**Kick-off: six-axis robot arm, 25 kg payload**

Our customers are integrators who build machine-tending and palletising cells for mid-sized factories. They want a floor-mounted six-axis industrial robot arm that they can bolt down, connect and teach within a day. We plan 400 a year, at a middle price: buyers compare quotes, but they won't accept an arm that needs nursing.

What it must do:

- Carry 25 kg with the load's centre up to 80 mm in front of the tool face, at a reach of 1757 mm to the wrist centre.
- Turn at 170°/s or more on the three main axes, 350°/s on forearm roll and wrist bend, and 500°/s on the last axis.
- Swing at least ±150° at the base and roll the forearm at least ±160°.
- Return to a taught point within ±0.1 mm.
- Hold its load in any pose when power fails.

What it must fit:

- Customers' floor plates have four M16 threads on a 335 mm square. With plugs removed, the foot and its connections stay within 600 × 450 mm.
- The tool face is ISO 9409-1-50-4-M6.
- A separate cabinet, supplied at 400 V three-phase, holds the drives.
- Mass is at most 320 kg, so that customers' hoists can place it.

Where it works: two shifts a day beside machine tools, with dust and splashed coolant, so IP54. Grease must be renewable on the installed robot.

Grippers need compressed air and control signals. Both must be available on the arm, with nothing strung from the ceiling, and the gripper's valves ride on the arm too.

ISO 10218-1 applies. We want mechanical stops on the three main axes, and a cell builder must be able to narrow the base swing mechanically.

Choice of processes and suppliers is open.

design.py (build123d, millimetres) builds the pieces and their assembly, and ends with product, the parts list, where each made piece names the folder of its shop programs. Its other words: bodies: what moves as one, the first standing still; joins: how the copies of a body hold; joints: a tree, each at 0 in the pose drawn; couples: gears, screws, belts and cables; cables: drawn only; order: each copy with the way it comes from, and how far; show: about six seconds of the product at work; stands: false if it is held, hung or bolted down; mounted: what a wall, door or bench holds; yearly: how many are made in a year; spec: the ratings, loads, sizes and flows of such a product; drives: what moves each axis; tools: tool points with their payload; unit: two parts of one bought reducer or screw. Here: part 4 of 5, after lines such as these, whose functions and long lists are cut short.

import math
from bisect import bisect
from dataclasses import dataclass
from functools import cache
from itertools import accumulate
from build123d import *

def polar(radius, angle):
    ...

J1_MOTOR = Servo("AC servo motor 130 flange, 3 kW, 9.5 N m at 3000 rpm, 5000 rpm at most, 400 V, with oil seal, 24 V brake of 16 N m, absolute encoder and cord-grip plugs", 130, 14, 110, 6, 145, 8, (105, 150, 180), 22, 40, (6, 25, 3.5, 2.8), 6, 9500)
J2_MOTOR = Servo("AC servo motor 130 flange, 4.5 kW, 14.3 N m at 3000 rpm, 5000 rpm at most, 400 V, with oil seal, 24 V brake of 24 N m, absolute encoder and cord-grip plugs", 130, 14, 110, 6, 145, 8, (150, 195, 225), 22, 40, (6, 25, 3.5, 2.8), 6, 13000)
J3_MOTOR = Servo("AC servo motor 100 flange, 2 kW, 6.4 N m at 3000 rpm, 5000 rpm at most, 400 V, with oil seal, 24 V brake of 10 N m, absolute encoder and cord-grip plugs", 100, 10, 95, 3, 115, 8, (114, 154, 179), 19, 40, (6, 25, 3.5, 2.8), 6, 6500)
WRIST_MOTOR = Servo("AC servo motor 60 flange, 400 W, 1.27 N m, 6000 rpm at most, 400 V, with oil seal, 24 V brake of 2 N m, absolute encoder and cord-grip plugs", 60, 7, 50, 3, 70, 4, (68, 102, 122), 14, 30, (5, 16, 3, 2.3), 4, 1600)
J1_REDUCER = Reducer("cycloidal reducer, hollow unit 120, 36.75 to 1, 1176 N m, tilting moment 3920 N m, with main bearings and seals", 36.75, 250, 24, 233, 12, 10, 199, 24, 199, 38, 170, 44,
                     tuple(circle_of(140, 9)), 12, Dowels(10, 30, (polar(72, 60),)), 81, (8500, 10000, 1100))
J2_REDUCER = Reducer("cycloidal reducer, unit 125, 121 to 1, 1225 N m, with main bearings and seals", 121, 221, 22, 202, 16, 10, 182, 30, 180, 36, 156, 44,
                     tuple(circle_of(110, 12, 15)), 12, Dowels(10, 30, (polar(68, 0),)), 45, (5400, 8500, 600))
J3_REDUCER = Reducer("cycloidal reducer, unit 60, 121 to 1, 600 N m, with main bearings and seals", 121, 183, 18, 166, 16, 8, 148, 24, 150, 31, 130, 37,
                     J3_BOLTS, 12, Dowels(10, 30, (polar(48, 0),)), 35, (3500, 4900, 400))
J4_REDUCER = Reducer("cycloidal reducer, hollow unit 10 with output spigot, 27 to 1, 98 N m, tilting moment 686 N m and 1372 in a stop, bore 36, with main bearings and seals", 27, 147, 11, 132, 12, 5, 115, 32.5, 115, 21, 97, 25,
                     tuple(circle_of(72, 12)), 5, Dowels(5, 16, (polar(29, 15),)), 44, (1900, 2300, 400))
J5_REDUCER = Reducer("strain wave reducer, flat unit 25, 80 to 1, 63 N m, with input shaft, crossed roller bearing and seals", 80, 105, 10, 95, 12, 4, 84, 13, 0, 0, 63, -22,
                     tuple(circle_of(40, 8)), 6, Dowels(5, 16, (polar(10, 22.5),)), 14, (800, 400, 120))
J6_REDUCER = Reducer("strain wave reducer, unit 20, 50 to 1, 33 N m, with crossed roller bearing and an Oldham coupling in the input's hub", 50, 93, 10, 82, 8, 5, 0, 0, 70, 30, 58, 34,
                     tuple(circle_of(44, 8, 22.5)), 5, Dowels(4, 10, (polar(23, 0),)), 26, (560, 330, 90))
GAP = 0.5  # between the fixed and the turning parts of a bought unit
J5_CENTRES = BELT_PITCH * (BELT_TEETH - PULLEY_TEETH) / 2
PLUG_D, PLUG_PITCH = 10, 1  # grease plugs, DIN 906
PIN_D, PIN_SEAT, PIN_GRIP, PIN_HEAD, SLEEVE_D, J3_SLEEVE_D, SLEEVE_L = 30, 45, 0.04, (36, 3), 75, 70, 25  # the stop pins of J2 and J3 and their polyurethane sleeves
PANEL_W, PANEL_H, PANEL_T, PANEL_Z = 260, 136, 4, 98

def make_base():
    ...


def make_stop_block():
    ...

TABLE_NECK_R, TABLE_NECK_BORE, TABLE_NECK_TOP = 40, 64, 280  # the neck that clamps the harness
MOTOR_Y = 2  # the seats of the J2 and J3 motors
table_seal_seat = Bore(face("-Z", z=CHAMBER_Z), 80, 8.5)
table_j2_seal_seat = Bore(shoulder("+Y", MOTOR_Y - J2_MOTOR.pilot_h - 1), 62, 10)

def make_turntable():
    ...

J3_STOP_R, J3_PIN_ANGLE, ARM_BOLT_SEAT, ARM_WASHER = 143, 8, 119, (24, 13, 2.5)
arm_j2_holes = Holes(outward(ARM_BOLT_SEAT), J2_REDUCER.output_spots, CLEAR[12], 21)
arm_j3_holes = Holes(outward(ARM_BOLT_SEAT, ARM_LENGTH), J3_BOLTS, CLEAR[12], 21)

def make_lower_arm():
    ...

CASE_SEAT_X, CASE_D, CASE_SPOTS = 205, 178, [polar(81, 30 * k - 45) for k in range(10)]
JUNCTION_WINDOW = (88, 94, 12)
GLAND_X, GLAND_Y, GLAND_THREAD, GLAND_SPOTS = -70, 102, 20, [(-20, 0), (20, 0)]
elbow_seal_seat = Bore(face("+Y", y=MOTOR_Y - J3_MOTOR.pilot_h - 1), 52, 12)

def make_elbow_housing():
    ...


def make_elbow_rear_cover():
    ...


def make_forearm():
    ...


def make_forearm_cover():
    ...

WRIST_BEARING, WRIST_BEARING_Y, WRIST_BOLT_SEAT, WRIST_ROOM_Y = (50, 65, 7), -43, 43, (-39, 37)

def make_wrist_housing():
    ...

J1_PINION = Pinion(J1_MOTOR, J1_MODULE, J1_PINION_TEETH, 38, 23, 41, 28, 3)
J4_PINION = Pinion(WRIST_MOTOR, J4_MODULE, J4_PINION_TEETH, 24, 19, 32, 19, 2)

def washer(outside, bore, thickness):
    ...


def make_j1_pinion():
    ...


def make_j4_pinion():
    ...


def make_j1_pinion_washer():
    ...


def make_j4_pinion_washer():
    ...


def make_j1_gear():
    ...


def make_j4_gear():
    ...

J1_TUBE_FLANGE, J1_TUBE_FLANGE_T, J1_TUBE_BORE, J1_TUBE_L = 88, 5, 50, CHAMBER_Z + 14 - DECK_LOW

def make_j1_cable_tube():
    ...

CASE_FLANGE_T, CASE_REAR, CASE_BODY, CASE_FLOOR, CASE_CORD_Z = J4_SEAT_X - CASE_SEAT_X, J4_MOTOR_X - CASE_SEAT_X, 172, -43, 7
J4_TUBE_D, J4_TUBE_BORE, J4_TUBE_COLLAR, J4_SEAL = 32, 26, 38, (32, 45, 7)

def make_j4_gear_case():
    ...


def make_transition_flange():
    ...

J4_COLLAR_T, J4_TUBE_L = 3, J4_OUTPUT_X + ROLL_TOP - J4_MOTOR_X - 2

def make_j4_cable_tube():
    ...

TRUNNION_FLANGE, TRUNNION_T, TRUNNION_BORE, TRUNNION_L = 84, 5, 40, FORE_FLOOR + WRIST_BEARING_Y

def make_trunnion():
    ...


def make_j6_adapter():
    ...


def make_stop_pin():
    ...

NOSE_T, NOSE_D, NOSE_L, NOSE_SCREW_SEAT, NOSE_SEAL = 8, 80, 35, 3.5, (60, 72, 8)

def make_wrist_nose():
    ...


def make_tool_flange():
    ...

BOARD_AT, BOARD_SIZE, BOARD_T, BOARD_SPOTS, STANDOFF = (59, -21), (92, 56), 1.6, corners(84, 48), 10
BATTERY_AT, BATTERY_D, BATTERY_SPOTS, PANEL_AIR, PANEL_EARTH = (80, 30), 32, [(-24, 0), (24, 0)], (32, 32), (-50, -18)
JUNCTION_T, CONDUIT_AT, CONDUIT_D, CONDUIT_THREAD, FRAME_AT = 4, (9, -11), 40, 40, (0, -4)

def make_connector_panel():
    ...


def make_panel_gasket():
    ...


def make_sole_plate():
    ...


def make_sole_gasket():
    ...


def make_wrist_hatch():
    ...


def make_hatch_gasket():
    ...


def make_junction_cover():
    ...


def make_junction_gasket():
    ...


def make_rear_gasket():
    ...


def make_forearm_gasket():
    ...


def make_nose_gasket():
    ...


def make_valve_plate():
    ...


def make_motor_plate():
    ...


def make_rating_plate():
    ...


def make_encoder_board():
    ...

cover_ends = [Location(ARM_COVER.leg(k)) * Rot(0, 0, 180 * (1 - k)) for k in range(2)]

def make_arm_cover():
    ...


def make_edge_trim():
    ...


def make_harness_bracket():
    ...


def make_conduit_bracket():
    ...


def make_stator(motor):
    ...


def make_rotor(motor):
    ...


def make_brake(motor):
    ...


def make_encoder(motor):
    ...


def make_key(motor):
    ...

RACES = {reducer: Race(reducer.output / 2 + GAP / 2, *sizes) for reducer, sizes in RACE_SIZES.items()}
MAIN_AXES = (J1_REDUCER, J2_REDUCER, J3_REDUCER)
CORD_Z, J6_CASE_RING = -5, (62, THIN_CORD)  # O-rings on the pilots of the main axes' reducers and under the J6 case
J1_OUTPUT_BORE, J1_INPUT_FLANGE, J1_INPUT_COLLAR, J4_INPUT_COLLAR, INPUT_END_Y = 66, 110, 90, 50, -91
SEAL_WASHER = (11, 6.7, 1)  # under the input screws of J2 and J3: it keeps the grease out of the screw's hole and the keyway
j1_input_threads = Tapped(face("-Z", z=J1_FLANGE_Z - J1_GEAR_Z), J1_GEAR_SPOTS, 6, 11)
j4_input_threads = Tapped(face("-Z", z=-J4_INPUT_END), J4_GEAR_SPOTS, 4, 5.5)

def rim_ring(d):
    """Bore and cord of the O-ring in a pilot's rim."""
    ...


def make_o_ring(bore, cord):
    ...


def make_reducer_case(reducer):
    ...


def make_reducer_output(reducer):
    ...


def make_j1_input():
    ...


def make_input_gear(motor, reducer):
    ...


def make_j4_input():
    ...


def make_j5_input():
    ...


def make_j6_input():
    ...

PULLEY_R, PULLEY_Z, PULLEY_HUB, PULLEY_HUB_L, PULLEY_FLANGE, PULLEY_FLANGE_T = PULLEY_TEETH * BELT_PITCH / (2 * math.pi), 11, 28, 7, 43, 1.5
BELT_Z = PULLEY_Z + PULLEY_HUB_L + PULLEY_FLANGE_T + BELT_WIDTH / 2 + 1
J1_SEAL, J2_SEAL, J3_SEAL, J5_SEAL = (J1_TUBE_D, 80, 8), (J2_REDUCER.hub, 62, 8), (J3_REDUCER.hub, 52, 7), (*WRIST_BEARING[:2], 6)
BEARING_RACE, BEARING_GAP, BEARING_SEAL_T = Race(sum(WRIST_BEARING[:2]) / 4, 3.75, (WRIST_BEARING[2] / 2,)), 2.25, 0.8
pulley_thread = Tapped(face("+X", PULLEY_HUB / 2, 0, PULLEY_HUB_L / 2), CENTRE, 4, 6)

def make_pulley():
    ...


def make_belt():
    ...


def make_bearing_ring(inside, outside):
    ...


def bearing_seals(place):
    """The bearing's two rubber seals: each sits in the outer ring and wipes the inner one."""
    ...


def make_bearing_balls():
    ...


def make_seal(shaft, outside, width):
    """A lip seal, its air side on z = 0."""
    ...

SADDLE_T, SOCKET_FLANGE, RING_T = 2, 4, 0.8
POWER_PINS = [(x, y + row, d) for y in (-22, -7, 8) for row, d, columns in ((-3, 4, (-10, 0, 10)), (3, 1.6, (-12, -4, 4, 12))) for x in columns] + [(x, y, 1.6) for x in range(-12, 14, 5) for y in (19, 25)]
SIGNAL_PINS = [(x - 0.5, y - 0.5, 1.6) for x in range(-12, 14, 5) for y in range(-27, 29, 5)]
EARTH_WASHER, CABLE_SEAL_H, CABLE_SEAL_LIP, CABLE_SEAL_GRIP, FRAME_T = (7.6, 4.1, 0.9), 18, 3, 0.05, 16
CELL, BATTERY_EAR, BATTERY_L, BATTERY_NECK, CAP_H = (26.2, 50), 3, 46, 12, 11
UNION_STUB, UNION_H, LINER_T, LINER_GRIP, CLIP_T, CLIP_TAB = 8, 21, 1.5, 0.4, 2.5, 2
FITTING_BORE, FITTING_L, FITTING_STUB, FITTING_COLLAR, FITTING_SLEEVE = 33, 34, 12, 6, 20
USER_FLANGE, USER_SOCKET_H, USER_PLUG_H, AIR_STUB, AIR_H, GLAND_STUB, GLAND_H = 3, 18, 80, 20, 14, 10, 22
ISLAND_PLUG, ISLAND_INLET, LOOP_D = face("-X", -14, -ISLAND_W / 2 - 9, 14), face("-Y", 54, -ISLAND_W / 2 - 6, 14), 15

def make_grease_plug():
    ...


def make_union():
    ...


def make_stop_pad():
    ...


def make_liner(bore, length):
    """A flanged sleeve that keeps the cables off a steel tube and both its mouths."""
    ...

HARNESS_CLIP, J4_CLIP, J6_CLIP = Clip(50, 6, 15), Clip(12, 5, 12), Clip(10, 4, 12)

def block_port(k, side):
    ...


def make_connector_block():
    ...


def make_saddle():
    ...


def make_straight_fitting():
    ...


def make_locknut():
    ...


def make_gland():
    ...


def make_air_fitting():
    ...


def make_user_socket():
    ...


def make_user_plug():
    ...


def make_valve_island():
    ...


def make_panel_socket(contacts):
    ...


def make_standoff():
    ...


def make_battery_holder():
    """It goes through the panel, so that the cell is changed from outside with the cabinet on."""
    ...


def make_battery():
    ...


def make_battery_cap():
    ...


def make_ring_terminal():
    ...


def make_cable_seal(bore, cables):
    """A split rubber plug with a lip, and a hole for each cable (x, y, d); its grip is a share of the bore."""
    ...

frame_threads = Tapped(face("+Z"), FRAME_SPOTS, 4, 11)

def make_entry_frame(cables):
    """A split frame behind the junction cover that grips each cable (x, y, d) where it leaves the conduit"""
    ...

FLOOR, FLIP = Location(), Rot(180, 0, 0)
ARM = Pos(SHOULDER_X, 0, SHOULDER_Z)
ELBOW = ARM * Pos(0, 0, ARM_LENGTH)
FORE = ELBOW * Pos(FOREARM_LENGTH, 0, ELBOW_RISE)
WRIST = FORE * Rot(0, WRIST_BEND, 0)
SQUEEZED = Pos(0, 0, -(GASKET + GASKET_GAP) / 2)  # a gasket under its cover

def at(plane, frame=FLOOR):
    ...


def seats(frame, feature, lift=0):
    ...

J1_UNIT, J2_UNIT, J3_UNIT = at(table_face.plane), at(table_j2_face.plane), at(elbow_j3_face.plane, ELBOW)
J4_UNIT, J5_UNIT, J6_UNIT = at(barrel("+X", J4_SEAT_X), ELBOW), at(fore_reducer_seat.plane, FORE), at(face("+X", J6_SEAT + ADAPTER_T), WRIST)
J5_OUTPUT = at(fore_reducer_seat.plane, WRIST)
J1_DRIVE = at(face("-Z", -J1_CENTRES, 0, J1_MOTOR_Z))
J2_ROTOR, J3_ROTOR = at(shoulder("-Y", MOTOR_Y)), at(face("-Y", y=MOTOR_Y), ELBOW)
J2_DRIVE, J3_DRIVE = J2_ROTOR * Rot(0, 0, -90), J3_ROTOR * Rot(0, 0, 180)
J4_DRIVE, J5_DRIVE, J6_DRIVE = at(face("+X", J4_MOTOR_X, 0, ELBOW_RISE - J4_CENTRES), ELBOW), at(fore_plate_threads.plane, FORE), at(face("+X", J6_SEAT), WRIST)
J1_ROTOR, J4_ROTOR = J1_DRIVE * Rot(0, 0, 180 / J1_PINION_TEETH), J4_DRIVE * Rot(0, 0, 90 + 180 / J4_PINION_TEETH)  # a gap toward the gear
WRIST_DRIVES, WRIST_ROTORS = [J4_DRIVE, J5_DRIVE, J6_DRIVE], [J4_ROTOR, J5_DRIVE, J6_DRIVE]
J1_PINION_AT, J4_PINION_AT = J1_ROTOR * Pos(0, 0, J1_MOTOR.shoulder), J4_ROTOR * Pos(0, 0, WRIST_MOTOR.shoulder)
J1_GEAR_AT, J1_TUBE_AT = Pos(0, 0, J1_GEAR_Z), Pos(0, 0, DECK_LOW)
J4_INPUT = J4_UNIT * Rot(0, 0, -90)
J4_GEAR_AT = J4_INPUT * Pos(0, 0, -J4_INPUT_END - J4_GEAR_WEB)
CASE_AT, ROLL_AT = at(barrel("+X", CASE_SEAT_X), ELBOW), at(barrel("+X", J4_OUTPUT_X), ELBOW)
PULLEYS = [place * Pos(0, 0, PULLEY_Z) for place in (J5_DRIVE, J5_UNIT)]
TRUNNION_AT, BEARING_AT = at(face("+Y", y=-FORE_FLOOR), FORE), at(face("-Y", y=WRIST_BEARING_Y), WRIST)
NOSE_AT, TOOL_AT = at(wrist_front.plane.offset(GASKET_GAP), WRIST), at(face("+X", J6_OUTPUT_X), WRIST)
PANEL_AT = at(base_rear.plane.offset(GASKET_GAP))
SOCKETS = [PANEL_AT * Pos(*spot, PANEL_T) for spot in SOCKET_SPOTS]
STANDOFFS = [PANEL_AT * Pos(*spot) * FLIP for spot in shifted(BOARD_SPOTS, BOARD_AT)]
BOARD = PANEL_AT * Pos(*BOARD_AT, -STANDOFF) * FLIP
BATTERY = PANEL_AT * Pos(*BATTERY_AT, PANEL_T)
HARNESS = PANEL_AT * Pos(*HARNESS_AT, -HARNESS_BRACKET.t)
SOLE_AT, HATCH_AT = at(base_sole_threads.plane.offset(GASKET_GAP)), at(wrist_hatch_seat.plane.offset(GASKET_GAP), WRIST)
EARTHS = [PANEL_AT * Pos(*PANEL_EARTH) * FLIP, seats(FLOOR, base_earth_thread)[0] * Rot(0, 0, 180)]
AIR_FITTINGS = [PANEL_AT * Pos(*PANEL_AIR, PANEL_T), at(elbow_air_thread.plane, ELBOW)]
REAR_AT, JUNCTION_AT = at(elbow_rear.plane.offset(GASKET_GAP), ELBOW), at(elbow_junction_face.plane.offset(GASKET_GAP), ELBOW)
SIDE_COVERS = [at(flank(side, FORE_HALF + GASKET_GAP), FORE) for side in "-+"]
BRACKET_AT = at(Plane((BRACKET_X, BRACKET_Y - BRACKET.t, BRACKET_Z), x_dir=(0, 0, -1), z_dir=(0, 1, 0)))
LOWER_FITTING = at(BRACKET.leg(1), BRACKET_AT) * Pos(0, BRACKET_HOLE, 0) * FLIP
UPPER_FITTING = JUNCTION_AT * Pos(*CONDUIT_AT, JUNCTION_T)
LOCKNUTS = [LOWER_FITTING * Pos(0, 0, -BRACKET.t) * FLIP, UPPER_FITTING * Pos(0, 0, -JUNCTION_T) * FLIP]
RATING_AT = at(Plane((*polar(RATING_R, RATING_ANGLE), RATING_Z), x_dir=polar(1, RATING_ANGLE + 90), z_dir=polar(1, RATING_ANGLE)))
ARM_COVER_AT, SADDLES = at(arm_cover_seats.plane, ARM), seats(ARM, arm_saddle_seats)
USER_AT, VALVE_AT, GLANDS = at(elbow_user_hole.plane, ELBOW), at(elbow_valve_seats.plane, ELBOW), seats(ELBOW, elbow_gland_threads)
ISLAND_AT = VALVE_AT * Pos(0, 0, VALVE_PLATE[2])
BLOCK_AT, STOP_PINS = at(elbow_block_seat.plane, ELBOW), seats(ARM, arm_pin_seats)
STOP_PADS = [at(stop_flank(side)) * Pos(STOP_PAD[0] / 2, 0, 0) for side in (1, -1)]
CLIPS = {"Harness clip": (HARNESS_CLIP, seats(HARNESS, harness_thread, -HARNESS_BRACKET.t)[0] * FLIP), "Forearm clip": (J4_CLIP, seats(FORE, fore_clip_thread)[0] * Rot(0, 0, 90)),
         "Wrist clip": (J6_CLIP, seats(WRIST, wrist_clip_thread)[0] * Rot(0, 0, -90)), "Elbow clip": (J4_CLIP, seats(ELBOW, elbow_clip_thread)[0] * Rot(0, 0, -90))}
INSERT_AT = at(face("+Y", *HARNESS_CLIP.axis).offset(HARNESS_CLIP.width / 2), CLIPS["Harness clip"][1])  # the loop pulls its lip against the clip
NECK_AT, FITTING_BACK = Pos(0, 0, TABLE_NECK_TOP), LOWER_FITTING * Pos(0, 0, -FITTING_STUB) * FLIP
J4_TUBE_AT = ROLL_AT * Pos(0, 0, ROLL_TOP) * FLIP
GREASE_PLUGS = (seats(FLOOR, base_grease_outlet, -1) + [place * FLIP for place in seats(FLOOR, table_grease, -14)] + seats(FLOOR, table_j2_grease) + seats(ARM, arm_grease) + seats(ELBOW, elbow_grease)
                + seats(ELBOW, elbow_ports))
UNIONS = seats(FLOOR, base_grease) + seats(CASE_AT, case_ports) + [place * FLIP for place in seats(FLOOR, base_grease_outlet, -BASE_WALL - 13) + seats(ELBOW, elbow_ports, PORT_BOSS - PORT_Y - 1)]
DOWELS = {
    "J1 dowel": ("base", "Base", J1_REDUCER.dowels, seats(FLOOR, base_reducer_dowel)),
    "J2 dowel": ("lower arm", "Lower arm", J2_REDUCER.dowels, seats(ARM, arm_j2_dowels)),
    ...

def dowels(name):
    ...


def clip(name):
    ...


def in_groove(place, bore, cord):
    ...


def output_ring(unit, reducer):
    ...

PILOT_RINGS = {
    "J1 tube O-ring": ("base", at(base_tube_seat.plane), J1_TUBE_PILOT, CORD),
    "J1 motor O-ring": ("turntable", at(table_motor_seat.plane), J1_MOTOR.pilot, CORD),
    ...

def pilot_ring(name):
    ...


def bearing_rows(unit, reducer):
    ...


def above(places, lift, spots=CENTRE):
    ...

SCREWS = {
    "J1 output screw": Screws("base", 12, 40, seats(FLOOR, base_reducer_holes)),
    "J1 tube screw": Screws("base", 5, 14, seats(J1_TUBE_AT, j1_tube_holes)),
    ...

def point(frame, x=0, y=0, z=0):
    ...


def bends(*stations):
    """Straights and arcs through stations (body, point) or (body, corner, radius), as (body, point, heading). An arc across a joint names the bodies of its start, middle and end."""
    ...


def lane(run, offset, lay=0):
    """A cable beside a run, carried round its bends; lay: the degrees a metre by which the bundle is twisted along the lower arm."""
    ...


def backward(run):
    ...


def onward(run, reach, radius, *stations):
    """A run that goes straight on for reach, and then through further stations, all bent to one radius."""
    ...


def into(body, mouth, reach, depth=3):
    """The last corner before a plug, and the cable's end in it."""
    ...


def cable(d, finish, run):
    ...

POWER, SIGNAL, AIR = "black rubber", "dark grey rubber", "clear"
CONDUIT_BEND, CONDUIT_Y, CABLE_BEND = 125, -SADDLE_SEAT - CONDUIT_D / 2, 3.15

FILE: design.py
# The conduit is corrugated polyamide 12, made to flex at a radius of three diameters. The saddles' ribs hold it by its grooves, and it swivels in both fittings.
# It bows out from both hubs, which is its slack: 0.73 m from each fitting to the arm cover's notch keeps that radius over the whole ranges of J2 and J3.
BOWS = [("elbow", (190, -300, 895)), (("elbow", "elbow", "lower arm"), (160, -550, 720)), ("lower arm", (0, CONDUIT_Y, 630)), ("lower arm", (0, CONDUIT_Y, 60)),
        (("lower arm", "turntable", "turntable"), (145, -355, -45)), ("turntable", (-80, -380, -220))]  # their corners, from J2
CONDUIT = [("elbow", point(UPPER_FITTING, z=80), CONDUIT_BEND), *((body, point(ARM, *corner), CONDUIT_BEND) for body, corner in BOWS), ("turntable", point(LOWER_FITTING, z=135), CONDUIT_BEND)]
# the bundle for J3 to J6, from the entry frame in the junction box down to the turntable's neck
TRUNK_Y, LANE_R, TRUNK_LAY = -6, 11.5, -85
TRUNK = bends(("elbow", point(UPPER_FITTING, z=-JUNCTION_T - FRAME_T)), *CONDUIT,
              ("turntable", point(LOWER_FITTING, z=-68), 45), ("turntable", (0, TRUNK_Y, 330), 45), ("turntable", (0, TRUNK_Y, TABLE_NECK_TOP)))
BOARD_PLUGS = [(x, y) for y in (-18, -4) for x in (-24, 0, 24)]  # the six encoder sockets on the board
BOARD_TRUNK, BOARD_BATTERY, PLUG_H = (-12, 16), (24, 16), 10


def in_clip(name, along):
    sizes, place = CLIPS[name]
    return point(place * Pos(*sizes.axis), y=along)


# The cables are rated for 360 degrees of twist a metre, and are gripped on both sides of each joint
#   J1: between the seal in the neck and the insert in the panel's clip they lie in a loop 0.75 m long; it also lets the panel be drawn 0.3 m out
#   J4: 0.52 m between the elbow's clip and the forearm's;  J5: 0.4 m between that clip and the wrist's
J1_WAY = bends(("turntable", (0, 0, TABLE_NECK_TOP)), ("base", (0, 0, 50), 52), *(("base", corner, 56) for corner in ((112, 0, 50), (112, -114, 50), (-70, -114, 55), in_clip("Harness clip", -63))), ("base", in_clip("Harness clip", 8)))
J4_WAY = bends(("elbow", in_clip("Elbow clip", J4_CLIP.width / 2)), ("forearm", point(FORE, -345), 35), ("forearm", in_clip("Forearm clip", 56), 35), ("forearm", in_clip("Forearm clip", -6)))
J4_LANES = (-2.2, 3.3)  # the two power leads lie side by side under the axis, and the two encoder leads on them


def in_trunk(angle=None):
    x, z = (0, 0) if angle is None else polar(LANE_R, angle)
    return lane(TRUNK, Vector(x, 0, z), TRUNK_LAY)


def in_neck(x, y):
    return bends(("turntable", (x, y, TABLE_NECK_TOP + CABLE_SEAL_LIP)), ("turntable", (x, y, TABLE_NECK_TOP)))


def led(run, d, reach, *stations):
    return onward(run, reach, CABLE_BEND * d, *stations)


def out_of(body, mouth, depth=3):
    return [(body, point(mouth, z=-depth), Plane(mouth).z_dir)]


def from_base(run, d, mouth, depth=0):
    """A run that ends in the turntable's neck, led on round the loop to a mouth behind the panel, and turned round to start there."""
    loop = lane(J1_WAY, run[-1][1] - J1_WAY[0][1])
    return backward(led(run + loop, d, 10 + d, *into("base", mouth, 10 + d, depth)))


def socket_back(socket, x, y):
    return SOCKETS[socket] * Pos(x, y, -14) * FLIP


def supply(axis, kind, run):
    """The power and brake lead (kind 0) from the panel's socket, or the encoder lead (1) from the board, to the far end of a run."""
    pins = socket_back(0, 16 * (axis % 2) - 8, 20 * ((axis - 1) // 2) - 20)
    return from_base(run, lead_size(axis, kind), BOARD * Pos(*BOARD_PLUGS[axis - 1], BOARD_T + PLUG_H) if kind else pins)


def lead_size(axis, kind):
    return 5 if kind else {1: 10, 2: 10, 3: 9}.get(axis, 6)


def to_motor(axis, kind, run, reach, *stations, body, lead):
    d, (drive, motor) = lead_size(axis, kind), DRIVES[axis]
    return cable(d, (POWER, SIGNAL)[kind], led(run, d, reach, *stations, *into(body, at(motor.plugs[kind], drive), lead)))


def port(axis, kind, side):
    return at(block_port(2 * (axis - 3) + kind, side), BLOCK_AT)


def to_block(axis, kind, angle, reach, lead):
    d = lead_size(axis, kind)
    return cable(d, (POWER, SIGNAL)[kind], led(supply(axis, kind, in_trunk(angle)), d, reach, *into("elbow", port(axis, kind, "-"), lead)))


def from_block(axis, kind):
    return out_of("elbow", port(axis, kind, "+"))


def through_gland(kind, reach):
    return led(from_block(3, kind), lead_size(3, kind), 22, *into("elbow", GLANDS[kind] * FLIP, 36, reach))


def through_j4(axis, kind, reach):
    d = lead_size(axis, kind)
    roll = lane(J4_WAY, Vector(0, d / 2 if axis == 5 else -d / 2, J4_LANES[kind]))
    return led(from_block(axis, kind), d, reach, ("elbow", roll[0][1] - Vector(85, 0, 0)), roll[0][:2]) + roll


def through_trunnion(side):
    """The J6 leads sag to either side of the cover, pass the trunnion, and go over the motor through the wrist's clip; side: 1 power, -1 encoder."""
    x, (_, y, z) = side * lead_size(6, side > 0) / 2, (WRIST.inverse() * Pos(in_clip("Wrist clip", 0))).position
    return [("forearm", point(FORE, -110, -92, -36 * side)), ("forearm", point(FORE, 0, -98, -x)),
            *(("wrist", point(WRIST, *corner)) for corner in ((x, -34, 0), (x, -34, z), (x, y + x, z), (-76, y + x, z)))]


def earth_wire(terminal, reach, end, *corners):
    """From a ring terminal to the earth screw at one end of the power socket's frame."""
    start = ("base", point(terminal, 0, 13, 2.3), Plane(terminal).y_dir)
    return cable(3, "green plastic", led([start], 3, reach, *(("base", corner) for corner in corners), *into("base", socket_back(0, 0, end), 22, 0)))


def grease_tube(body, port, wall, reach, lead):
    return cable(8, "white plastic", led(out_of(body, port * Pos(0, 0, UNION_H), 14), 8, reach, *into(body, wall * Pos(0, 0, UNION_H), lead, 14)))


DRIVES = {1: (J1_DRIVE, J1_MOTOR), 2: (J2_DRIVE, J2_MOTOR), 3: (J3_DRIVE, J3_MOTOR), **{axis: (drive, WRIST_MOTOR) for axis, drive in enumerate(WRIST_DRIVES, 4)}}
# Supply, all from the cabinet through the two sockets on the base:
#   400 V three-phase from six servo drives: J1 9 A (27 peak), J2 13.5 A (40), J3 6 A (18), J4 to J6 1.4 A (4.2) each; power socket, nine 40 A pins for J1 to J3, nine 10 A pins for J4 to J6
#   24 V for the brakes, one output a brake and a common return: J1 to J3 0.9 A, J4 to J6 0.3 A each; power socket, seven 10 A pins
#   5 V 1 A for the encoders, with one RS-485 pair an axis; signal socket, through the encoder board
#   3.6 V from the battery keeps the encoders' turn counts; encoder board, through its fuse and diode. It is changed from outside with the cabinet on; with it off, a supercapacitor holds for ten minutes
#   24 V 2 A and eight outputs for the valve island; signal socket, user cable, user plug. Air at 6 bar through the 8 mm tube
#   protective earth from the power socket to a screw on the panel and one on the base, and in each motor cable
# Each motor has one lead from its drive and brake output (U, V, W, earth, two brake cores) and one from its socket on the board to its encoder and thermistor.
# The leads of J3 to J6 part at the connector block behind the elbow's rear cover, so that elbow and forearm are wired on the bench. Seals, frame and glands are split,
# and the trunk goes through the conduit with its crimped contacts out of their housings.
# The stop buttons on cabinet and pendant open two contactors before the drives and drop the 24 V, so that all six brakes close.
CABLES = [
    to_motor(1, 0, supply(1, 0, in_neck(-5.9, 15.7)), 40, body="turntable", lead=68),
    to_motor(1, 1, supply(1, 1, in_neck(-13.4, 8.9)), 60, body="turntable", lead=50),
    to_motor(2, 0, supply(2, 0, in_neck(5.9, 15.7)), 20, ("turntable", (30, 105, 375)), body="turntable", lead=85),
    to_motor(2, 1, supply(2, 1, in_neck(13.4, 8.9)), 12, ("turntable", (50, 120, 365)), body="turntable", lead=100),
    to_block(3, 0, None, 56, 34), to_block(3, 1, 90, 66, 26), to_block(4, 0, 325, 58, 44), to_block(4, 1, 125, 66, 38),
    to_block(5, 0, 205, 36, 26), to_block(5, 1, 285, 66, 16), to_block(6, 0, 245, 50, 44), to_block(6, 1, 55, 72, 28),
    to_motor(3, 0, through_gland(0, GLAND_H), 60, ("elbow", point(ELBOW, -125, 184, 66)), body="elbow", lead=60),
    to_motor(3, 1, through_gland(1, GLAND_H), 38, body="elbow", lead=50),
    to_motor(4, 0, from_block(4, 0), 58, body="elbow", lead=22),
    to_motor(4, 1, from_block(4, 1), 44, body="elbow", lead=30),
    to_motor(5, 0, through_j4(5, 0, 56), 12, body="forearm", lead=22),
    to_motor(5, 1, through_j4(5, 1, 34), 6, body="forearm", lead=20),
    to_motor(6, 0, through_j4(6, 0, 38), 20, *through_trunnion(1), body="wrist", lead=20),
    to_motor(6, 1, through_j4(6, 1, 29), 20, *through_trunnion(-1), body="wrist", lead=20),
    cable(6, SIGNAL, led(from_base(in_trunk(165), 6, socket_back(1, 0, 20)), 6, 34, *into("elbow", USER_AT * FLIP, 28, -5))),
    cable(8, AIR, led(from_base(in_trunk(10), 8, AIR_FITTINGS[0] * Pos(0, 0, -AIR_STUB) * FLIP, 6), 8, 54, *into("elbow", AIR_FITTINGS[1] * Pos(0, 0, -AIR_STUB) * FLIP, 6, 6))),
    cable(CONDUIT_D, "black plastic", bends(("elbow", point(UPPER_FITTING, z=FITTING_L - 16)), *CONDUIT, ("turntable", point(LOWER_FITTING, z=FITTING_L - 16)))),
    cable(LOOP_D, "#e8e2cc plastic", onward(out_of("elbow", USER_AT * Pos(0, 0, USER_PLUG_H), 8), 62, 3 * LOOP_D, ("elbow", point(ELBOW, -56, -40, 386)), *into("elbow", at(ISLAND_PLUG, ISLAND_AT), 58))),
    cable(8, AIR, onward(out_of("elbow", AIR_FITTINGS[1], -6), 65, 28, ("elbow", point(ELBOW, 85, -72, 366)), *into("elbow", at(ISLAND_INLET, ISLAND_AT), 40))),
    cable(8, SIGNAL, led(out_of("base", BOARD * Pos(*BOARD_TRUNK, BOARD_T + PLUG_H), 0), 8, 34, *into("base", socket_back(1, 0, -28), 42, 0))),
    cable(3, "red plastic", led(out_of("base", BOARD * Pos(*BOARD_BATTERY, BOARD_T + PLUG_H), 0), 3, 42, *into("base", BATTERY * Pos(0, 0, -BATTERY_L) * FLIP, 22, 0))),
    earth_wire(EARTHS[0], 15, -36, (-280, -36, 144)),
    earth_wire(EARTHS[1], 25, 36, (40, 100, 38), (-70, 130, 38), (-170, 20, 48)),
    grease_tube("base", UNIONS[0], UNIONS[3], 46, 60), grease_tube("elbow", UNIONS[1], UNIONS[4], 26, 33), grease_tube("elbow", UNIONS[2], UNIONS[5], 24, 33),
]


def holes_for(place, bore):
    """The cables that go through a seal or frame, as (x, y, d)."""
    nearest = [(min((Plane(place).to_local_coords(Vector(spot)) for _, spot, _ in run["through"]), key=abs), run["d"]) for run in CABLES if run["d"] < CONDUIT_D]
    return [(round(spot.X, 2), round(spot.Y, 2), d) for spot, d in nearest if math.hypot(spot.X, spot.Y) < bore / 2 and abs(spot.Z) < bore]


if __name__ == "__main__":
    assembly = Compound(children=[
        FLOOR * make_base(),  # Base-1
        J1_TUBE_AT * make_j1_cable_tube(),  # J1 cable tube-1
        pilot_ring("J1 tube O-ring"),  # J1 tube O-ring-1
        J1_TUBE_AT * Pos(0, 0, -J1_TUBE_FLANGE_T) * FLIP * make_liner(J1_TUBE_BORE, J1_TUBE_L + J1_TUBE_FLANGE_T),  # J1 tube liner-1
        NECK_AT * make_cable_seal(TABLE_NECK_BORE, holes_for(NECK_AT, TABLE_NECK_BORE)),  # J1 cable seal-1
        SOLE_AT * SQUEEZED * make_sole_gasket(),  # Sole gasket-1
        SOLE_AT * make_sole_plate(),  # Sole plate-1
        PANEL_AT * SQUEEZED * make_panel_gasket(),  # Panel gasket-1
        PANEL_AT * make_connector_panel(),  # Connector panel-1
        SOCKETS[0] * make_panel_socket(POWER_PINS),  # Power socket-1
        SOCKETS[1] * make_panel_socket(SIGNAL_PINS),  # Signal socket-1
        *[place * make_standoff() for place in STANDOFFS],  # Standoff
        BOARD * make_encoder_board(),  # Encoder board-1
        BATTERY * make_battery_holder(),  # Battery holder-1
        BATTERY * Pos(0, 0, BATTERY_NECK - CELL[1] - GAP) * make_battery(),  # Battery-1
        BATTERY * Pos(0, 0, BATTERY_NECK) * make_battery_cap(),  # Battery cap-1
        HARNESS * make_harness_bracket(),  # Harness bracket-1
        clip("Harness clip"),  # Harness clip-1
        INSERT_AT * make_cable_seal(HARNESS_CLIP.d, holes_for(INSERT_AT, HARNESS_CLIP.d)),  # Harness insert-1
        *[place * make_ring_terminal() for place in EARTHS],  # Earth terminal
        *[place * washer(*EARTH_WASHER) for place in above(EARTHS, RING_T)],  # Earth washer
        *[place * make_air_fitting() for place in AIR_FITTINGS],  # Air fitting
        FLOOR * make_stop_block(),  # Stop block-1
        *[place * make_stop_pad() for place in STOP_PADS],  # Stop pad
        *[place * make_stop_pin() for place in STOP_PINS],  # Stop pin
        STOP_PINS[0] * washer(SLEEVE_D, PIN_D + 0.2, SLEEVE_L),  # Stop sleeve-1
        STOP_PINS[1] * washer(J3_SLEEVE_D, PIN_D + 0.2, SLEEVE_L),  # J3 stop sleeve-1
        *[place * make_grease_plug() for place in GREASE_PLUGS],  # Grease plug
        *[place * make_union() for place in UNIONS],  # Grease union
        *dowels("J1 dowel"),  # J1 dowel
        *dowels("J2 dowel"),  # J2 dowel
        *dowels("J3 dowel"),  # J3 dowel
        *dowels("J4 dowel"),  # J4 dowel
        *dowels("Forearm dowel"),  # Forearm dowel
        *dowels("J5 dowel"),  # J5 dowel
        *dowels("J6 dowel"),  # J6 dowel
        FLOOR * make_turntable(),  # Turntable-1
        RATING_AT * make_rating_plate(),  # Rating plate-1
        J1_UNIT * make_reducer_case(J1_REDUCER),  # J1 reducer case-1
        J1_UNIT * make_reducer_output(J1_REDUCER),  # J1 reducer output-1
        J1_UNIT * make_j1_input(),  # J1 reducer input-1
        *bearing_rows(J1_UNIT, J1_REDUCER),  # J1 main bearing
        J1_UNIT * Pos(0, 0, CORD_Z) * make_o_ring(*rim_ring(J1_REDUCER.pilot)),  # J1 case O-ring-1
        output_ring(J1_UNIT, J1_REDUCER),  # J1 output O-ring-1
        J1_GEAR_AT * make_j1_gear(),  # J1 gear-1
        at(table_seal_seat.plane.offset(-table_seal_seat.depth)) * make_seal(*J1_SEAL),  # J1 tube seal-1
        J1_DRIVE * make_stator(J1_MOTOR),  # J1 motor stator-1
        pilot_ring("J1 motor O-ring"),  # J1 motor O-ring-1
        J1_DRIVE * make_brake(J1_MOTOR),  # J1 motor brake-1
        J1_DRIVE * make_encoder(J1_MOTOR),  # J1 motor encoder-1
        J1_ROTOR * make_rotor(J1_MOTOR),  # J1 motor rotor-1
        at(J1_MOTOR.key_seat, J1_ROTOR) * make_key(J1_MOTOR),  # J1 key-1
        J1_PINION_AT * make_j1_pinion(),  # J1 pinion-1
        J1_PINION_AT * Pos(0, 0, J1_PINION.washer_seat) * make_j1_pinion_washer(),  # J1 pinion washer-1
        BRACKET_AT * make_conduit_bracket(),  # Conduit bracket-1
        LOWER_FITTING * make_straight_fitting(),  # Lower conduit fitting-1
        FITTING_BACK * make_cable_seal(FITTING_BORE, holes_for(FITTING_BACK, CONDUIT_D)),  # Conduit seal-1
        *[place * make_locknut() for place in LOCKNUTS],  # Conduit locknut
        J2_UNIT * make_reducer_case(J2_REDUCER),  # J2 reducer case-1
        J2_UNIT * make_reducer_output(J2_REDUCER),  # J2 reducer output-1
        J2_ROTOR * make_input_gear(J2_MOTOR, J2_REDUCER),  # J2 reducer input-1
        J2_ROTOR * Pos(0, 0, MOTOR_Y - INPUT_END_Y) * washer(*SEAL_WASHER),  # J2 seal washer-1
        *bearing_rows(J2_UNIT, J2_REDUCER),  # J2 main bearing
        J2_UNIT * Pos(0, 0, CORD_Z) * make_o_ring(*rim_ring(J2_REDUCER.pilot)),  # J2 case O-ring-1
        output_ring(J2_UNIT, J2_REDUCER),  # J2 output O-ring-1
        at(table_j2_seal_seat.plane.offset(J2_SEAL[2] - table_j2_seal_seat.depth)) * FLIP * make_seal(*J2_SEAL),  # J2 input seal-1
        J2_DRIVE * make_stator(J2_MOTOR),  # J2 motor stator-1
        J2_DRIVE * make_brake(J2_MOTOR),  # J2 motor brake-1
        J2_DRIVE * make_encoder(J2_MOTOR),  # J2 motor encoder-1
        J2_ROTOR * make_rotor(J2_MOTOR),  # J2 motor rotor-1
        at(J2_MOTOR.key_seat, J2_ROTOR) * make_key(J2_MOTOR),  # J2 key-1
        ARM * make_lower_arm(),  # Lower arm-1
        *[place * washer(*ARM_WASHER) for place in seats(ARM, arm_j2_holes)],  # J2 output washer
        *[place * washer(*ARM_WASHER) for place in seats(ARM, arm_j3_holes)],  # J3 output washer
        ARM_COVER_AT * make_arm_cover(),  # Arm cover-1
        *[ARM_COVER_AT * end * make_edge_trim() for end in cover_ends],  # Edge trim
        *[place * make_saddle() for place in SADDLES],  # Conduit saddle
        ELBOW * make_elbow_housing(),  # Elbow housing-1
        J3_UNIT * make_reducer_case(J3_REDUCER),  # J3 reducer case-1
        J3_UNIT * make_reducer_output(J3_REDUCER),  # J3 reducer output-1
        J3_ROTOR * make_input_gear(J3_MOTOR, J3_REDUCER),  # J3 reducer input-1
        J3_ROTOR * Pos(0, 0, MOTOR_Y - INPUT_END_Y) * washer(*SEAL_WASHER),  # J3 seal washer-1
        *bearing_rows(J3_UNIT, J3_REDUCER),  # J3 main bearing
        J3_UNIT * Pos(0, 0, CORD_Z) * make_o_ring(*rim_ring(J3_REDUCER.pilot)),  # J3 case O-ring-1
        output_ring(J3_UNIT, J3_REDUCER),  # J3 output O-ring-1
        at(elbow_seal_seat.plane.offset(J3_SEAL[2] - elbow_seal_seat.depth), ELBOW) * FLIP * make_seal(*J3_SEAL),  # J3 input seal-1
        J3_DRIVE * make_stator(J3_MOTOR),  # J3 motor stator-1
        J3_DRIVE * make_brake(J3_MOTOR),  # J3 motor brake-1
        J3_DRIVE * make_encoder(J3_MOTOR),  # J3 motor encoder-1
        J3_ROTOR * make_rotor(J3_MOTOR),  # J3 motor rotor-1
        at(J3_MOTOR.key_seat, J3_ROTOR) * make_key(J3_MOTOR),  # J3 key-1
        *[place * make_gland() for place in GLANDS],  # Cable gland
        REAR_AT * SQUEEZED * make_rear_gasket(),  # Rear gasket-1
        REAR_AT * make_elbow_rear_cover(),  # Elbow rear cover-1
        JUNCTION_AT * SQUEEZED * make_junction_gasket(),  # Junction gasket-1
        JUNCTION_AT * make_junction_cover(),  # Junction cover-1
        UPPER_FITTING * make_straight_fitting(),  # Upper conduit fitting-1
        JUNCTION_AT * make_entry_frame(holes_for(JUNCTION_AT, JUNCTION_WINDOW[0] / 2 + LANE_R)),  # Entry frame-1
        BLOCK_AT * make_connector_block(),  # Connector block-1
        clip("Elbow clip"),  # Elbow clip-1
        USER_AT * make_user_socket(),  # User socket-1
        USER_AT * make_user_plug(),  # User plug-1
        VALVE_AT * make_valve_plate(),  # Valve plate-1
        ISLAND_AT * make_valve_island(),  # Valve island-1
        *[place * make_stator(WRIST_MOTOR) for place in WRIST_DRIVES],  # Wrist motor stator
        *[place * make_brake(WRIST_MOTOR) for place in WRIST_DRIVES],  # Wrist motor brake
        *[place * make_encoder(WRIST_MOTOR) for place in WRIST_DRIVES],  # Wrist motor encoder
        *[place * make_rotor(WRIST_MOTOR) for place in WRIST_ROTORS],  # Wrist motor rotor
        *[at(WRIST_MOTOR.key_seat, place) * make_key(WRIST_MOTOR) for place in (*WRIST_ROTORS, J5_UNIT)],  # Wrist key
        CASE_AT * make_j4_gear_case(),  # J4 gear case-1
        CASE_AT * Pos(0, 0, CASE_CORD_Z) * make_o_ring(*rim_ring(CASE_D)),  # Gear case O-ring-1
        pilot_ring("J4 motor O-ring"),  # J4 motor O-ring-1
        pilot_ring("J4 pilot O-ring"),  # J4 pilot O-ring-1
        CASE_AT * Pos(0, 0, CASE_FLOOR - J4_SEAL[2]) * make_seal(*J4_SEAL),  # J4 tube seal-1
        J4_PINION_AT * make_j4_pinion(),  # J4 pinion-1
        J4_PINION_AT * Pos(0, 0, J4_PINION.washer_seat) * make_j4_pinion_washer(),  # J4 pinion washer-1
        J4_GEAR_AT * make_j4_gear(),  # J4 gear-1
        J4_UNIT * make_reducer_case(J4_REDUCER),  # J4 reducer case-1
        J4_UNIT * make_reducer_output(J4_REDUCER),  # J4 reducer output-1
        J4_INPUT * make_j4_input(),  # J4 reducer input-1
        *bearing_rows(J4_UNIT, J4_REDUCER),  # J4 main bearing
        output_ring(J4_UNIT, J4_REDUCER),  # J4 output O-ring-1
        ROLL_AT * make_transition_flange(),  # Transition flange-1
        J4_TUBE_AT * make_j4_cable_tube(),  # J4 cable tube-1
        J4_TUBE_AT * Pos(0, 0, -J4_COLLAR_T) * FLIP * make_liner(J4_TUBE_BORE, J4_TUBE_L + J4_COLLAR_T),  # J4 tube liner-1
        FORE * make_forearm(),  # Forearm-1
        pilot_ring("Forearm O-ring"),  # Forearm O-ring-1
        clip("Forearm clip"),  # Forearm clip-1
        *[place * SQUEEZED * make_forearm_gasket() for place in SIDE_COVERS],  # Forearm gasket
        *[place * make_forearm_cover() for place in SIDE_COVERS],  # Forearm cover
        J5_DRIVE * make_motor_plate(),  # Motor plate-1
        *[place * make_pulley() for place in PULLEYS],  # Pulley
        J5_DRIVE * Pos(J5_CENTRES / 2, 0, BELT_Z) * make_belt(),  # Belt-1
        J5_UNIT * make_reducer_case(J5_REDUCER),  # J5 reducer case-1
        J5_OUTPUT * make_reducer_output(J5_REDUCER),  # J5 reducer output-1
        J5_UNIT * make_j5_input(),  # J5 reducer input-1
        *bearing_rows(J5_UNIT, J5_REDUCER),  # J5 main bearing
        output_ring(J5_OUTPUT, J5_REDUCER),  # J5 output O-ring-1

        pilot_ring("J5 pilot O-ring"),  # J5 pilot O-ring-1
        TRUNNION_AT * make_trunnion(),  # Trunnion-1
        TRUNNION_AT * Pos(0, 0, -TRUNNION_T) * FLIP * make_liner(TRUNNION_BORE, TRUNNION_L + TRUNNION_T),  # Trunnion liner-1
        pilot_ring("Trunnion O-ring"),  # Trunnion O-ring-1
        BEARING_AT * make_bearing_ring(WRIST_BEARING[0], 2 * BEARING_RACE.radius - BEARING_GAP),  # Trunnion bearing inner ring-1
        BEARING_AT * make_bearing_ring(2 * BEARING_RACE.radius + BEARING_GAP, WRIST_BEARING[1]),  # Trunnion bearing outer ring-1
        BEARING_AT * make_bearing_balls(),  # Trunnion bearing balls-1
        *bearing_seals(BEARING_AT),  # Trunnion bearing seal
        BEARING_AT * Pos(0, 0, WRIST_BEARING[2] + J5_SEAL[2]) * FLIP * make_seal(*J5_SEAL),  # Trunnion seal-1
        WRIST * make_wrist_housing(),  # Wrist housing-1
        clip("Wrist clip"),  # Wrist clip-1
        HATCH_AT * SQUEEZED * make_hatch_gasket(),  # Hatch gasket-1
        HATCH_AT * make_wrist_hatch(),  # Wrist hatch-1
        J6_DRIVE * make_j6_adapter(),  # J6 adapter-1
        pilot_ring("J6 motor O-ring"),  # J6 motor O-ring-1
        J6_UNIT * make_reducer_case(J6_REDUCER),  # J6 reducer case-1
        J6_UNIT * make_reducer_output(J6_REDUCER),  # J6 reducer output-1
        J6_DRIVE * make_j6_input(),  # J6 reducer input-1
        *bearing_rows(J6_UNIT, J6_REDUCER),  # J6 main bearing
        in_groove(J6_UNIT * FLIP, *J6_CASE_RING),  # J6 case O-ring-1
        output_ring(J6_UNIT, J6_REDUCER),  # J6 output O-ring-1
        NOSE_AT * SQUEEZED * make_nose_gasket(),  # Nose gasket-1
        NOSE_AT * make_wrist_nose(),  # Wrist nose-1
        NOSE_AT * Pos(0, 0, NOSE_L) * FLIP * make_seal(*NOSE_SEAL),  # Nose seal-1
        TOOL_AT * make_tool_flange(),  # Tool flange-1
        *SCREWS["J1 output screw"],  # J1 output screw
        *SCREWS["J1 tube screw"],  # J1 tube screw
        *SCREWS["Stop block screw"],  # Stop block screw
        *SCREWS["Sole screw"],  # Sole screw
        *SCREWS["Harness bracket screw"],  # Harness bracket screw
        *SCREWS["Harness clip screw"],  # Harness clip screw
        *SCREWS["Panel screw"],  # Panel screw
        *SCREWS["Socket screw"],  # Socket screw
        *SCREWS["Board screw"],  # Board screw
        *SCREWS["Battery screw"],  # Battery screw
        *SCREWS["Earth screw"],  # Earth screw
        *SCREWS["J1 case screw"],  # J1 case screw
        *SCREWS["J1 gear screw"],  # J1 gear screw
        *SCREWS["J1 motor screw"],  # J1 motor screw
        *SCREWS["J1 pinion screw"],  # J1 pinion screw
        *SCREWS["Bracket screw"],  # Bracket screw
        *SCREWS["J2 case screw"],  # J2 case screw
        *SCREWS["J2 motor screw"],  # J2 motor screw
        *SCREWS["J2 input screw"],  # J2 input screw
        *SCREWS["J2 output screw"],  # J2 output screw
        *SCREWS["J3 output screw"],  # J3 output screw
        *SCREWS["Saddle screw"],  # Saddle screw
        *SCREWS["Arm cover screw"],  # Arm cover screw
        *SCREWS["J3 case screw"],  # J3 case screw
        *SCREWS["J3 motor screw"],  # J3 motor screw
        *SCREWS["J3 input screw"],  # J3 input screw
        *SCREWS["Junction screw"],  # Junction screw
        *SCREWS["Entry frame screw"],  # Entry frame screw
        *SCREWS["Connector block screw"],  # Connector block screw
        *SCREWS["Elbow clip screw"],  # Elbow clip screw
        *SCREWS["Rear cover screw"],  # Rear cover screw
        *SCREWS["User socket screw"],  # User socket screw
        *SCREWS["Valve screw"],  # Valve screw
        *SCREWS["J4 case screw"],  # J4 case screw
        *SCREWS["J4 reducer screw"],  # J4 reducer screw
        *SCREWS["J4 motor screw"],  # J4 motor screw
        *SCREWS["J4 pinion screw"],  # J4 pinion screw
        *SCREWS["J4 gear screw"],  # J4 gear screw
        *SCREWS["J4 output screw"],  # J4 output screw
        *SCREWS["Forearm screw"],  # Forearm screw
        *SCREWS["J5 reducer screw"],  # J5 reducer screw
        *SCREWS["J5 motor screw"],  # J5 motor screw
        *SCREWS["Motor plate screw"],  # Motor plate screw
        *SCREWS["Motor pulley screw"],  # Motor pulley screw
        *SCREWS["Reducer pulley screw"],  # Reducer pulley screw
        *SCREWS["Trunnion screw"],  # Trunnion screw
        *SCREWS["Forearm clip screw"],  # Forearm clip screw
        *SCREWS["Near cover screw"],  # Near cover screw
        *SCREWS["Far cover screw"],  # Far cover screw
        *SCREWS["J5 output screw"],  # J5 output screw
        *SCREWS["J6 reducer screw"],  # J6 reducer screw
        *SCREWS["J6 motor screw"],  # J6 motor screw
        *SCREWS["J6 input screw"],  # J6 input screw
        *SCREWS["Wrist clip screw"],  # Wrist clip screw
        *SCREWS["Hatch screw"],  # Hatch screw
        *SCREWS["Nose screw"],  # Nose screw
        *SCREWS["Tool flange screw"],  # Tool flange screw
    ])


# ---------------------------------------------------------------- the product
YELLOW = "#f5b400 paint"
RINGED = (1, 2, 3, 6)  # the reducers whose case has an O-ring of its own
REDUCERS, MOTORS = dict(enumerate(RACES, 1)), {"J1": J1_MOTOR, "J2": J2_MOTOR, "J3": J3_MOTOR, "Wrist": WRIST_MOTOR}
MADE = {
    "Base": ("ductile iron", YELLOW), "Turntable": ("ductile iron", "black paint"),
    **dict.fromkeys(["Lower arm", "Elbow housing", "Elbow rear cover", "Forearm", "Forearm cover", "Wrist housing"], ("aluminium A356", YELLOW)),
    **dict.fromkeys(["J1 pinion", "J1 gear", "J4 pinion", "J4 gear"], ("case-hardening steel 16MnCr5", "ground steel")),
    **dict.fromkeys(["J1 cable tube", "J4 cable tube", "Trunnion"], ("steel C45", "blackened steel")),
    **dict.fromkeys(["J4 gear case", "J6 adapter", "Valve plate"], ("aluminium 6061-T6", "aluminium")),
    **dict.fromkeys(["J1 pinion washer", "J4 pinion washer", "Motor plate"], ("mild steel S235", "zinc steel")),
    **dict.fromkeys(["Connector panel", "Junction cover"], ("mild steel S235", YELLOW)),
    **dict.fromkeys(["Panel gasket", "Junction gasket", "Rear gasket", "Forearm gasket", "Nose gasket"], ("rubber NBR", "black rubber")),
    "Transition flange": ("steel C45", YELLOW), "Tool flange": ("alloy steel 42CrMo4", "nickel"), "Wrist nose": ("aluminium 6061-T6", YELLOW),
    "Arm cover": ("steel DC01", YELLOW), "Conduit bracket": ("mild steel S235", "black paint"), "Rating plate": ("aluminium 5052-H32", "aluminium"), "Encoder board": ("FR4", "green"),
    **dict.fromkeys(["Sole plate", "Harness bracket"], ("mild steel S235", "zinc steel")), **dict.fromkeys(["Sole gasket", "Hatch gasket"], ("rubber NBR", "black rubber")),
    "Wrist hatch": ("steel DC01", YELLOW), "Stop pin": ("alloy steel 42CrMo4", "blackened steel"), "Stop block": ("mild steel S235", YELLOW),
}


def bought(name, material, finish, grams, threads=()):
    return {"bought": name, "material": material, "finish": finish, "grams": grams, **({"threads": list(threads)} if threads else {})}


def thread(male, d, pitch, start, end):
    return {"male": male, "d": d, "pitch": pitch, "from": [0, 0, start], "to": [0, 0, end]}


def motor_pieces(name, motor):
    return {f"{name} motor stator": bought(motor.name, "aluminium, electrical steel and copper", "black paint", round(0.62 * motor.grams)),
            f"{name} motor rotor": bought(motor.name, "alloy steel with magnets", "bright steel", round(0.2 * motor.grams), motor.end_thread.threads()),
            f"{name} motor brake": bought(motor.name, "steel", "black paint", round(0.15 * motor.grams)),
            f"{name} motor encoder": bought(motor.name, "aluminium", "black paint", round(0.03 * motor.grams)),
            f"{name} key": bought("parallel key DIN6885 A {0} x {0} x {1}, steel C45".format(*motor.key), "steel C45", "bright steel", round(motor.key[0] ** 2 * motor.key[1] * 0.0075, 1))}


def reducer_pieces(axis, reducer):
    (case, output, hub), size = reducer.grams, RACES[reducer].size
    threads = {1: j1_input_threads.threads(), 4: j4_input_threads.threads()}.get(axis, ())
    rings = {f"J{axis} {where} O-ring": bought(reducer.name, "rubber NBR", "black rubber", 1.5 if reducer in MAIN_AXES else 0.3) for where in ("case", "output") if where == "output" or axis in RINGED}
    return {f"J{axis} reducer case": bought(reducer.name, "alloy steel", YELLOW if reducer == J3_REDUCER else "grey steel", case), f"J{axis} reducer output": bought(reducer.name, "bearing steel", "bright steel", output, reducer.output_threads.threads()),
            f"J{axis} reducer input": bought(reducer.name, "alloy steel", "bright steel", hub, threads), f"J{axis} main bearing": bought(reducer.name, "bearing steel", "ground steel", round(0.1 * size ** 3)), **rings}


SEALS = {"J1 tube seal": J1_SEAL, "J2 input seal": J2_SEAL, "J3 input seal": J3_SEAL, "J4 tube seal": J4_SEAL, "Trunnion seal": J5_SEAL, "Nose seal": NOSE_SEAL}
BEARING = "deep groove ball bearing 6810-2RS C3, {} x {} x {}, sealed on both sides and greased for life".format(*WRIST_BEARING)
PAINTED = ("Arm cover", "J2 output", "J3 output", "J3 case", "Junction", "Rear cover", "Forearm", "Near cover", "Far cover", "Nose", "Entry frame", "Hatch")  # screws whose heads are painted over
PIECES = {
    **{name: {"folder": name.lower().replace(" ", "_"), "material": material, "finish": finish} for name, (material, finish) in MADE.items()},
    **{name: {"bought": f"{screws.standard} M{screws.d}x{screws.length}", **({"finish": YELLOW} if name.removesuffix(" screw") in PAINTED else {})} for name, screws in SCREWS.items()},
    **{name: {"bought": f"ORING {bore:g}x{cord:g}"} for name, (*_, bore, cord) in PILOT_RINGS.items()},
    "Gear case O-ring": {"bought": "ORING {:g}x{:g}".format(*rim_ring(CASE_D))},
    **dict.fromkeys(["J2 output washer", "J3 output washer"], bought("hardened washer M12, 13 x 24 x 2.5, 300 HV", "hardened steel", YELLOW, 6)),
    **dict.fromkeys(["J2 seal washer", "J3 seal washer"], bought("bonded seal washer M6, 6.7 x 11 x 1, steel with an NBR lip", "steel", "zinc steel", 0.4)),
    **{name: bought(f"hardened dowel pin {sizes.d} m6 x {sizes.length}, steel, ISO 8734", "hardened steel", "ground steel", round(0.006 * sizes.d ** 2 * sizes.length, 1)) for name, (_, _, sizes, _) in DOWELS.items()},
    **{name: bought(f"rubber-lined P-clip {sizes.d}, {sizes.width} wide, for an M{sizes.screw} screw", "steel", "black rubber", round(0.6 * sizes.d)) for name, (sizes, _) in CLIPS.items()},
    **{name: bought(f"flanged cable sleeve for a {bore} mm bore, cut to length", "TPU", "black plastic", grams) for name, bore, grams in (("J1 tube liner", J1_TUBE_BORE, 40), ("J4 tube liner", J4_TUBE_BORE, 17), ("Trunnion liner", TRUNNION_BORE, 9))},
    "Earth washer": bought("spring lock washer M4, DIN 127 B, 4.1 x 7.6 x 0.9", "spring steel", "zinc steel", 0.2),
    "J1 cable seal": bought("split multi-cable seal and strain relief for a 64 mm bore, holes to suit", "rubber NBR", "black rubber", 70),
    "Harness insert": bought("split multi-cable strain relief insert for a 50 mm clip, holes to suit", "rubber NBR", "black rubber", 42),
    "Conduit seal": bought("split multi-cable sealing insert for a 40 mm conduit fitting, holes to suit", "rubber NBR", "black rubber", 15),
    "Entry frame": bought("split cable entry frame 84 x 76 with grommets and strain relief for ten cables, IP54", "PA6", "black plastic", 90, frame_threads.threads()),
    "Connector block": bought("block of eight keyed, latching couplings: four of 6 pins, 630 V 20 A, and four of 8 pins, 60 V 3 A", "PA6", "black plastic", 220),
    "Edge trim": bought("self-adhesive edge trim, U section for 2 mm sheet, cut to length", "rubber EPDM", "#f5b400 plastic", 6),
    "Grease union": bought("push-in straight union for 8 mm tube, 25 bar, taper thread M10 x 1 (DIN 158) coated with locking sealant", "brass", "nickel", 14, [thread(True, PLUG_D, PLUG_PITCH, 0, -UNION_STUB)]),
    **{name: piece for axis, motor in MOTORS.items() for name, piece in motor_pieces(axis, motor).items()},
    **{name: piece for axis, reducer in REDUCERS.items() for name, piece in reducer_pieces(axis, reducer).items()},
    **{name: bought("rotary shaft seal {} x {} x {}, type A, FKM".format(*size), "rubber FKM", "black rubber", round(size[0] * (size[1] - size[0]) * size[2] / 240)) for name, size in SEALS.items()},
    "Trunnion bearing inner ring": bought(BEARING, "bearing steel", "ground steel", 21),
    "Trunnion bearing outer ring": bought(BEARING, "bearing steel", "ground steel", 24),
    "Trunnion bearing balls": bought(BEARING, "steel balls in a brass cage", "brass", 7),
    "Trunnion bearing seal": bought(BEARING, "rubber NBR", "black rubber", 0.5),
    "Pulley": bought("timing pulley HTD 5M, 24 teeth, 9 mm belt, bore 14, keyway", "aluminium 6061", "aluminium", 42, [{**pulley_thread.threads()[0], "to": [WRIST_MOTOR.shaft / 2 + WRIST_MOTOR.key[3], 0, PULLEY_HUB_L / 2]}]),
    "Belt": {**bought("timing belt round-tooth 5 mm, 9 wide, endless, 450 long, 90 teeth", "rubber", "black rubber", 14), "flexible": True},
    "Grease plug": bought("taper screw plug DIN906 M10x1, steel, hexagon socket 5", "mild steel S235", "blackened steel", 4, [thread(True, PLUG_D, PLUG_PITCH, 0, -8)]),
    "Stop pad": bought("bumper pad 25 x 30 x 10, polyurethane 90 Shore A", "polyurethane", "black plastic", 9),
    "Stop sleeve": bought("bumper sleeve 75 x 30 x 25, polyurethane 70 Shore D", "polyurethane", "black plastic", 111),
    "J3 stop sleeve": bought("bumper sleeve 70 x 30 x 25, polyurethane 90 Shore A", "polyurethane", "black plastic", 94),
    "Conduit saddle": bought("two-hole saddle clamp for 40 mm corrugated conduit, with a rib that grips it", "steel", "zinc steel", 40),
    **dict.fromkeys(["Lower conduit fitting", "Upper conduit fitting"],
                    bought("straight swivel fitting M40 x 1.5 for 40 mm corrugated conduit, IP66", "PA6", "black plastic", 35, [thread(True, CONDUIT_THREAD, 1.5, 0, -FITTING_STUB)])),
    "Conduit locknut": bought("locknut M40 x 1.5", "brass", "nickel", 30, [thread(False, CONDUIT_THREAD, 1.5, 0, FITTING_COLLAR)]),
    "Cable gland": bought("split cable gland M20 x 1.5 for made-up leads, cable 4 to 10 mm, IP67", "PA6", "black plastic", 12, [thread(True, GLAND_THREAD, 1.5, 0, -GLAND_STUB)]),
    "Air fitting": bought("push-in bulkhead union M16 x 1 for 8 mm tube, 10 bar", "brass", "nickel", 35, [thread(True, 16, 1, 0, -AIR_STUB)]),
    "User socket": bought("circular flange socket, 19 pins, 5 A, IP67", "aluminium", "nickel", 45, [thread(True, 30, 1.5, USER_SOCKET_H, USER_FLANGE + 2)]),
    "User plug": bought("circular cable plug, 19 pins, 5 A, IP67", "aluminium", "nickel", 110, [thread(False, 30, 1.5, 9, USER_SOCKET_H)]),
    "Valve island": bought("valve island, six 5/2 solenoid valves, 24 V 1 W each, 8 bar, multipole plug", "aluminium", "black paint", 650),
    "Power socket": bought("heavy-duty bulkhead socket size 16 B with gasket, four modules: 9 pins 830 V 40 A and 12 pins 830 V 10 A for the motors, 12 pins 10 A for the brakes, earth on the frame, IP65", "aluminium", "grey paint", 260),
    "Signal socket": bought("heavy-duty bulkhead socket size 16 B with gasket, 72 pins, 250 V 10 A, IP65", "aluminium", "grey paint", 240),
    "Standoff": bought("male-female hexagon standoff M3 x 10 + 4, 5.5 across flats", "brass", "brass", 2, [thread(True, 3, 0.5, 0, -PANEL_T), thread(False, 3, 0.5, STANDOFF, STANDOFF - 6)]),
    "Battery": bought("encoder battery, size C, ER26500, 3.6 V 8.5 Ah, lithium thionyl chloride", "steel", "grey paint", 52),
    "Battery holder": bought("panel-mount holder for one C cell, with gasket, spring contacts and a two-core plug lead, IP65", "PA6", "black plastic", 30, [thread(True, BATTERY_D, 1.5, BATTERY_NECK, BATTERY_EAR + 1)]),
    "Battery cap": bought("screw cap M32 x 1.5 with seal and contact, for the cell holder", "PA6", "black plastic", 8, [thread(False, BATTERY_D, 1.5, 3 - CAP_H, 0)]),
    "Earth terminal": bought("crimp ring terminal M4, 1.5-2.5 mm2", "copper, tinned", "tin", 1),
}


def named(*names):
    """Copies by name: every screw of a set, every row of a main bearing, a numbered copy as it is, else the only one."""
    counts = {**{name: len(screws.places) for name, screws in SCREWS.items()}, **{f"J{axis} main bearing": len(RACES[reducer].levels) for axis, reducer in REDUCERS.items()},
              "J2 output washer": len(arm_j2_holes.spots), "J3 output washer": len(arm_j3_holes.spots), "Standoff": 4, **{name: len(places) for name, (*_, places) in DOWELS.items()},
              **dict.fromkeys(["Conduit saddle", "Cable gland", "Stop pad", "Stop pin", "Edge trim", "Trunnion bearing seal"], 2)}
    return [copy for name in names for copy in ([name] if name[0] == "@" or name[-2] == "-" else [f"{name}-{k + 1}" for k in range(counts.get(name, 1))])]


def motor(axis, *parts):
    name, copy = (f"J{axis}", 1) if axis < 4 else ("Wrist", axis - 3)
    return [f"{name} key-{copy}" if part == "key" else f"{name} motor {part}-{copy}" for part in parts or ("stator", "brake", "encoder", "rotor")]


def reducer(axis, *parts):
    members = {"case": ["reducer case", "main bearing"] + ["case O-ring"] * (axis in RINGED), "output": ["reducer output", "output O-ring"], "input": ["reducer input"]}
    return [f"J{axis} {member}" for part in parts or members for member in members[part]]


FIXED, TURNING = ("stator", "brake", "encoder"), ("rotor", "key")
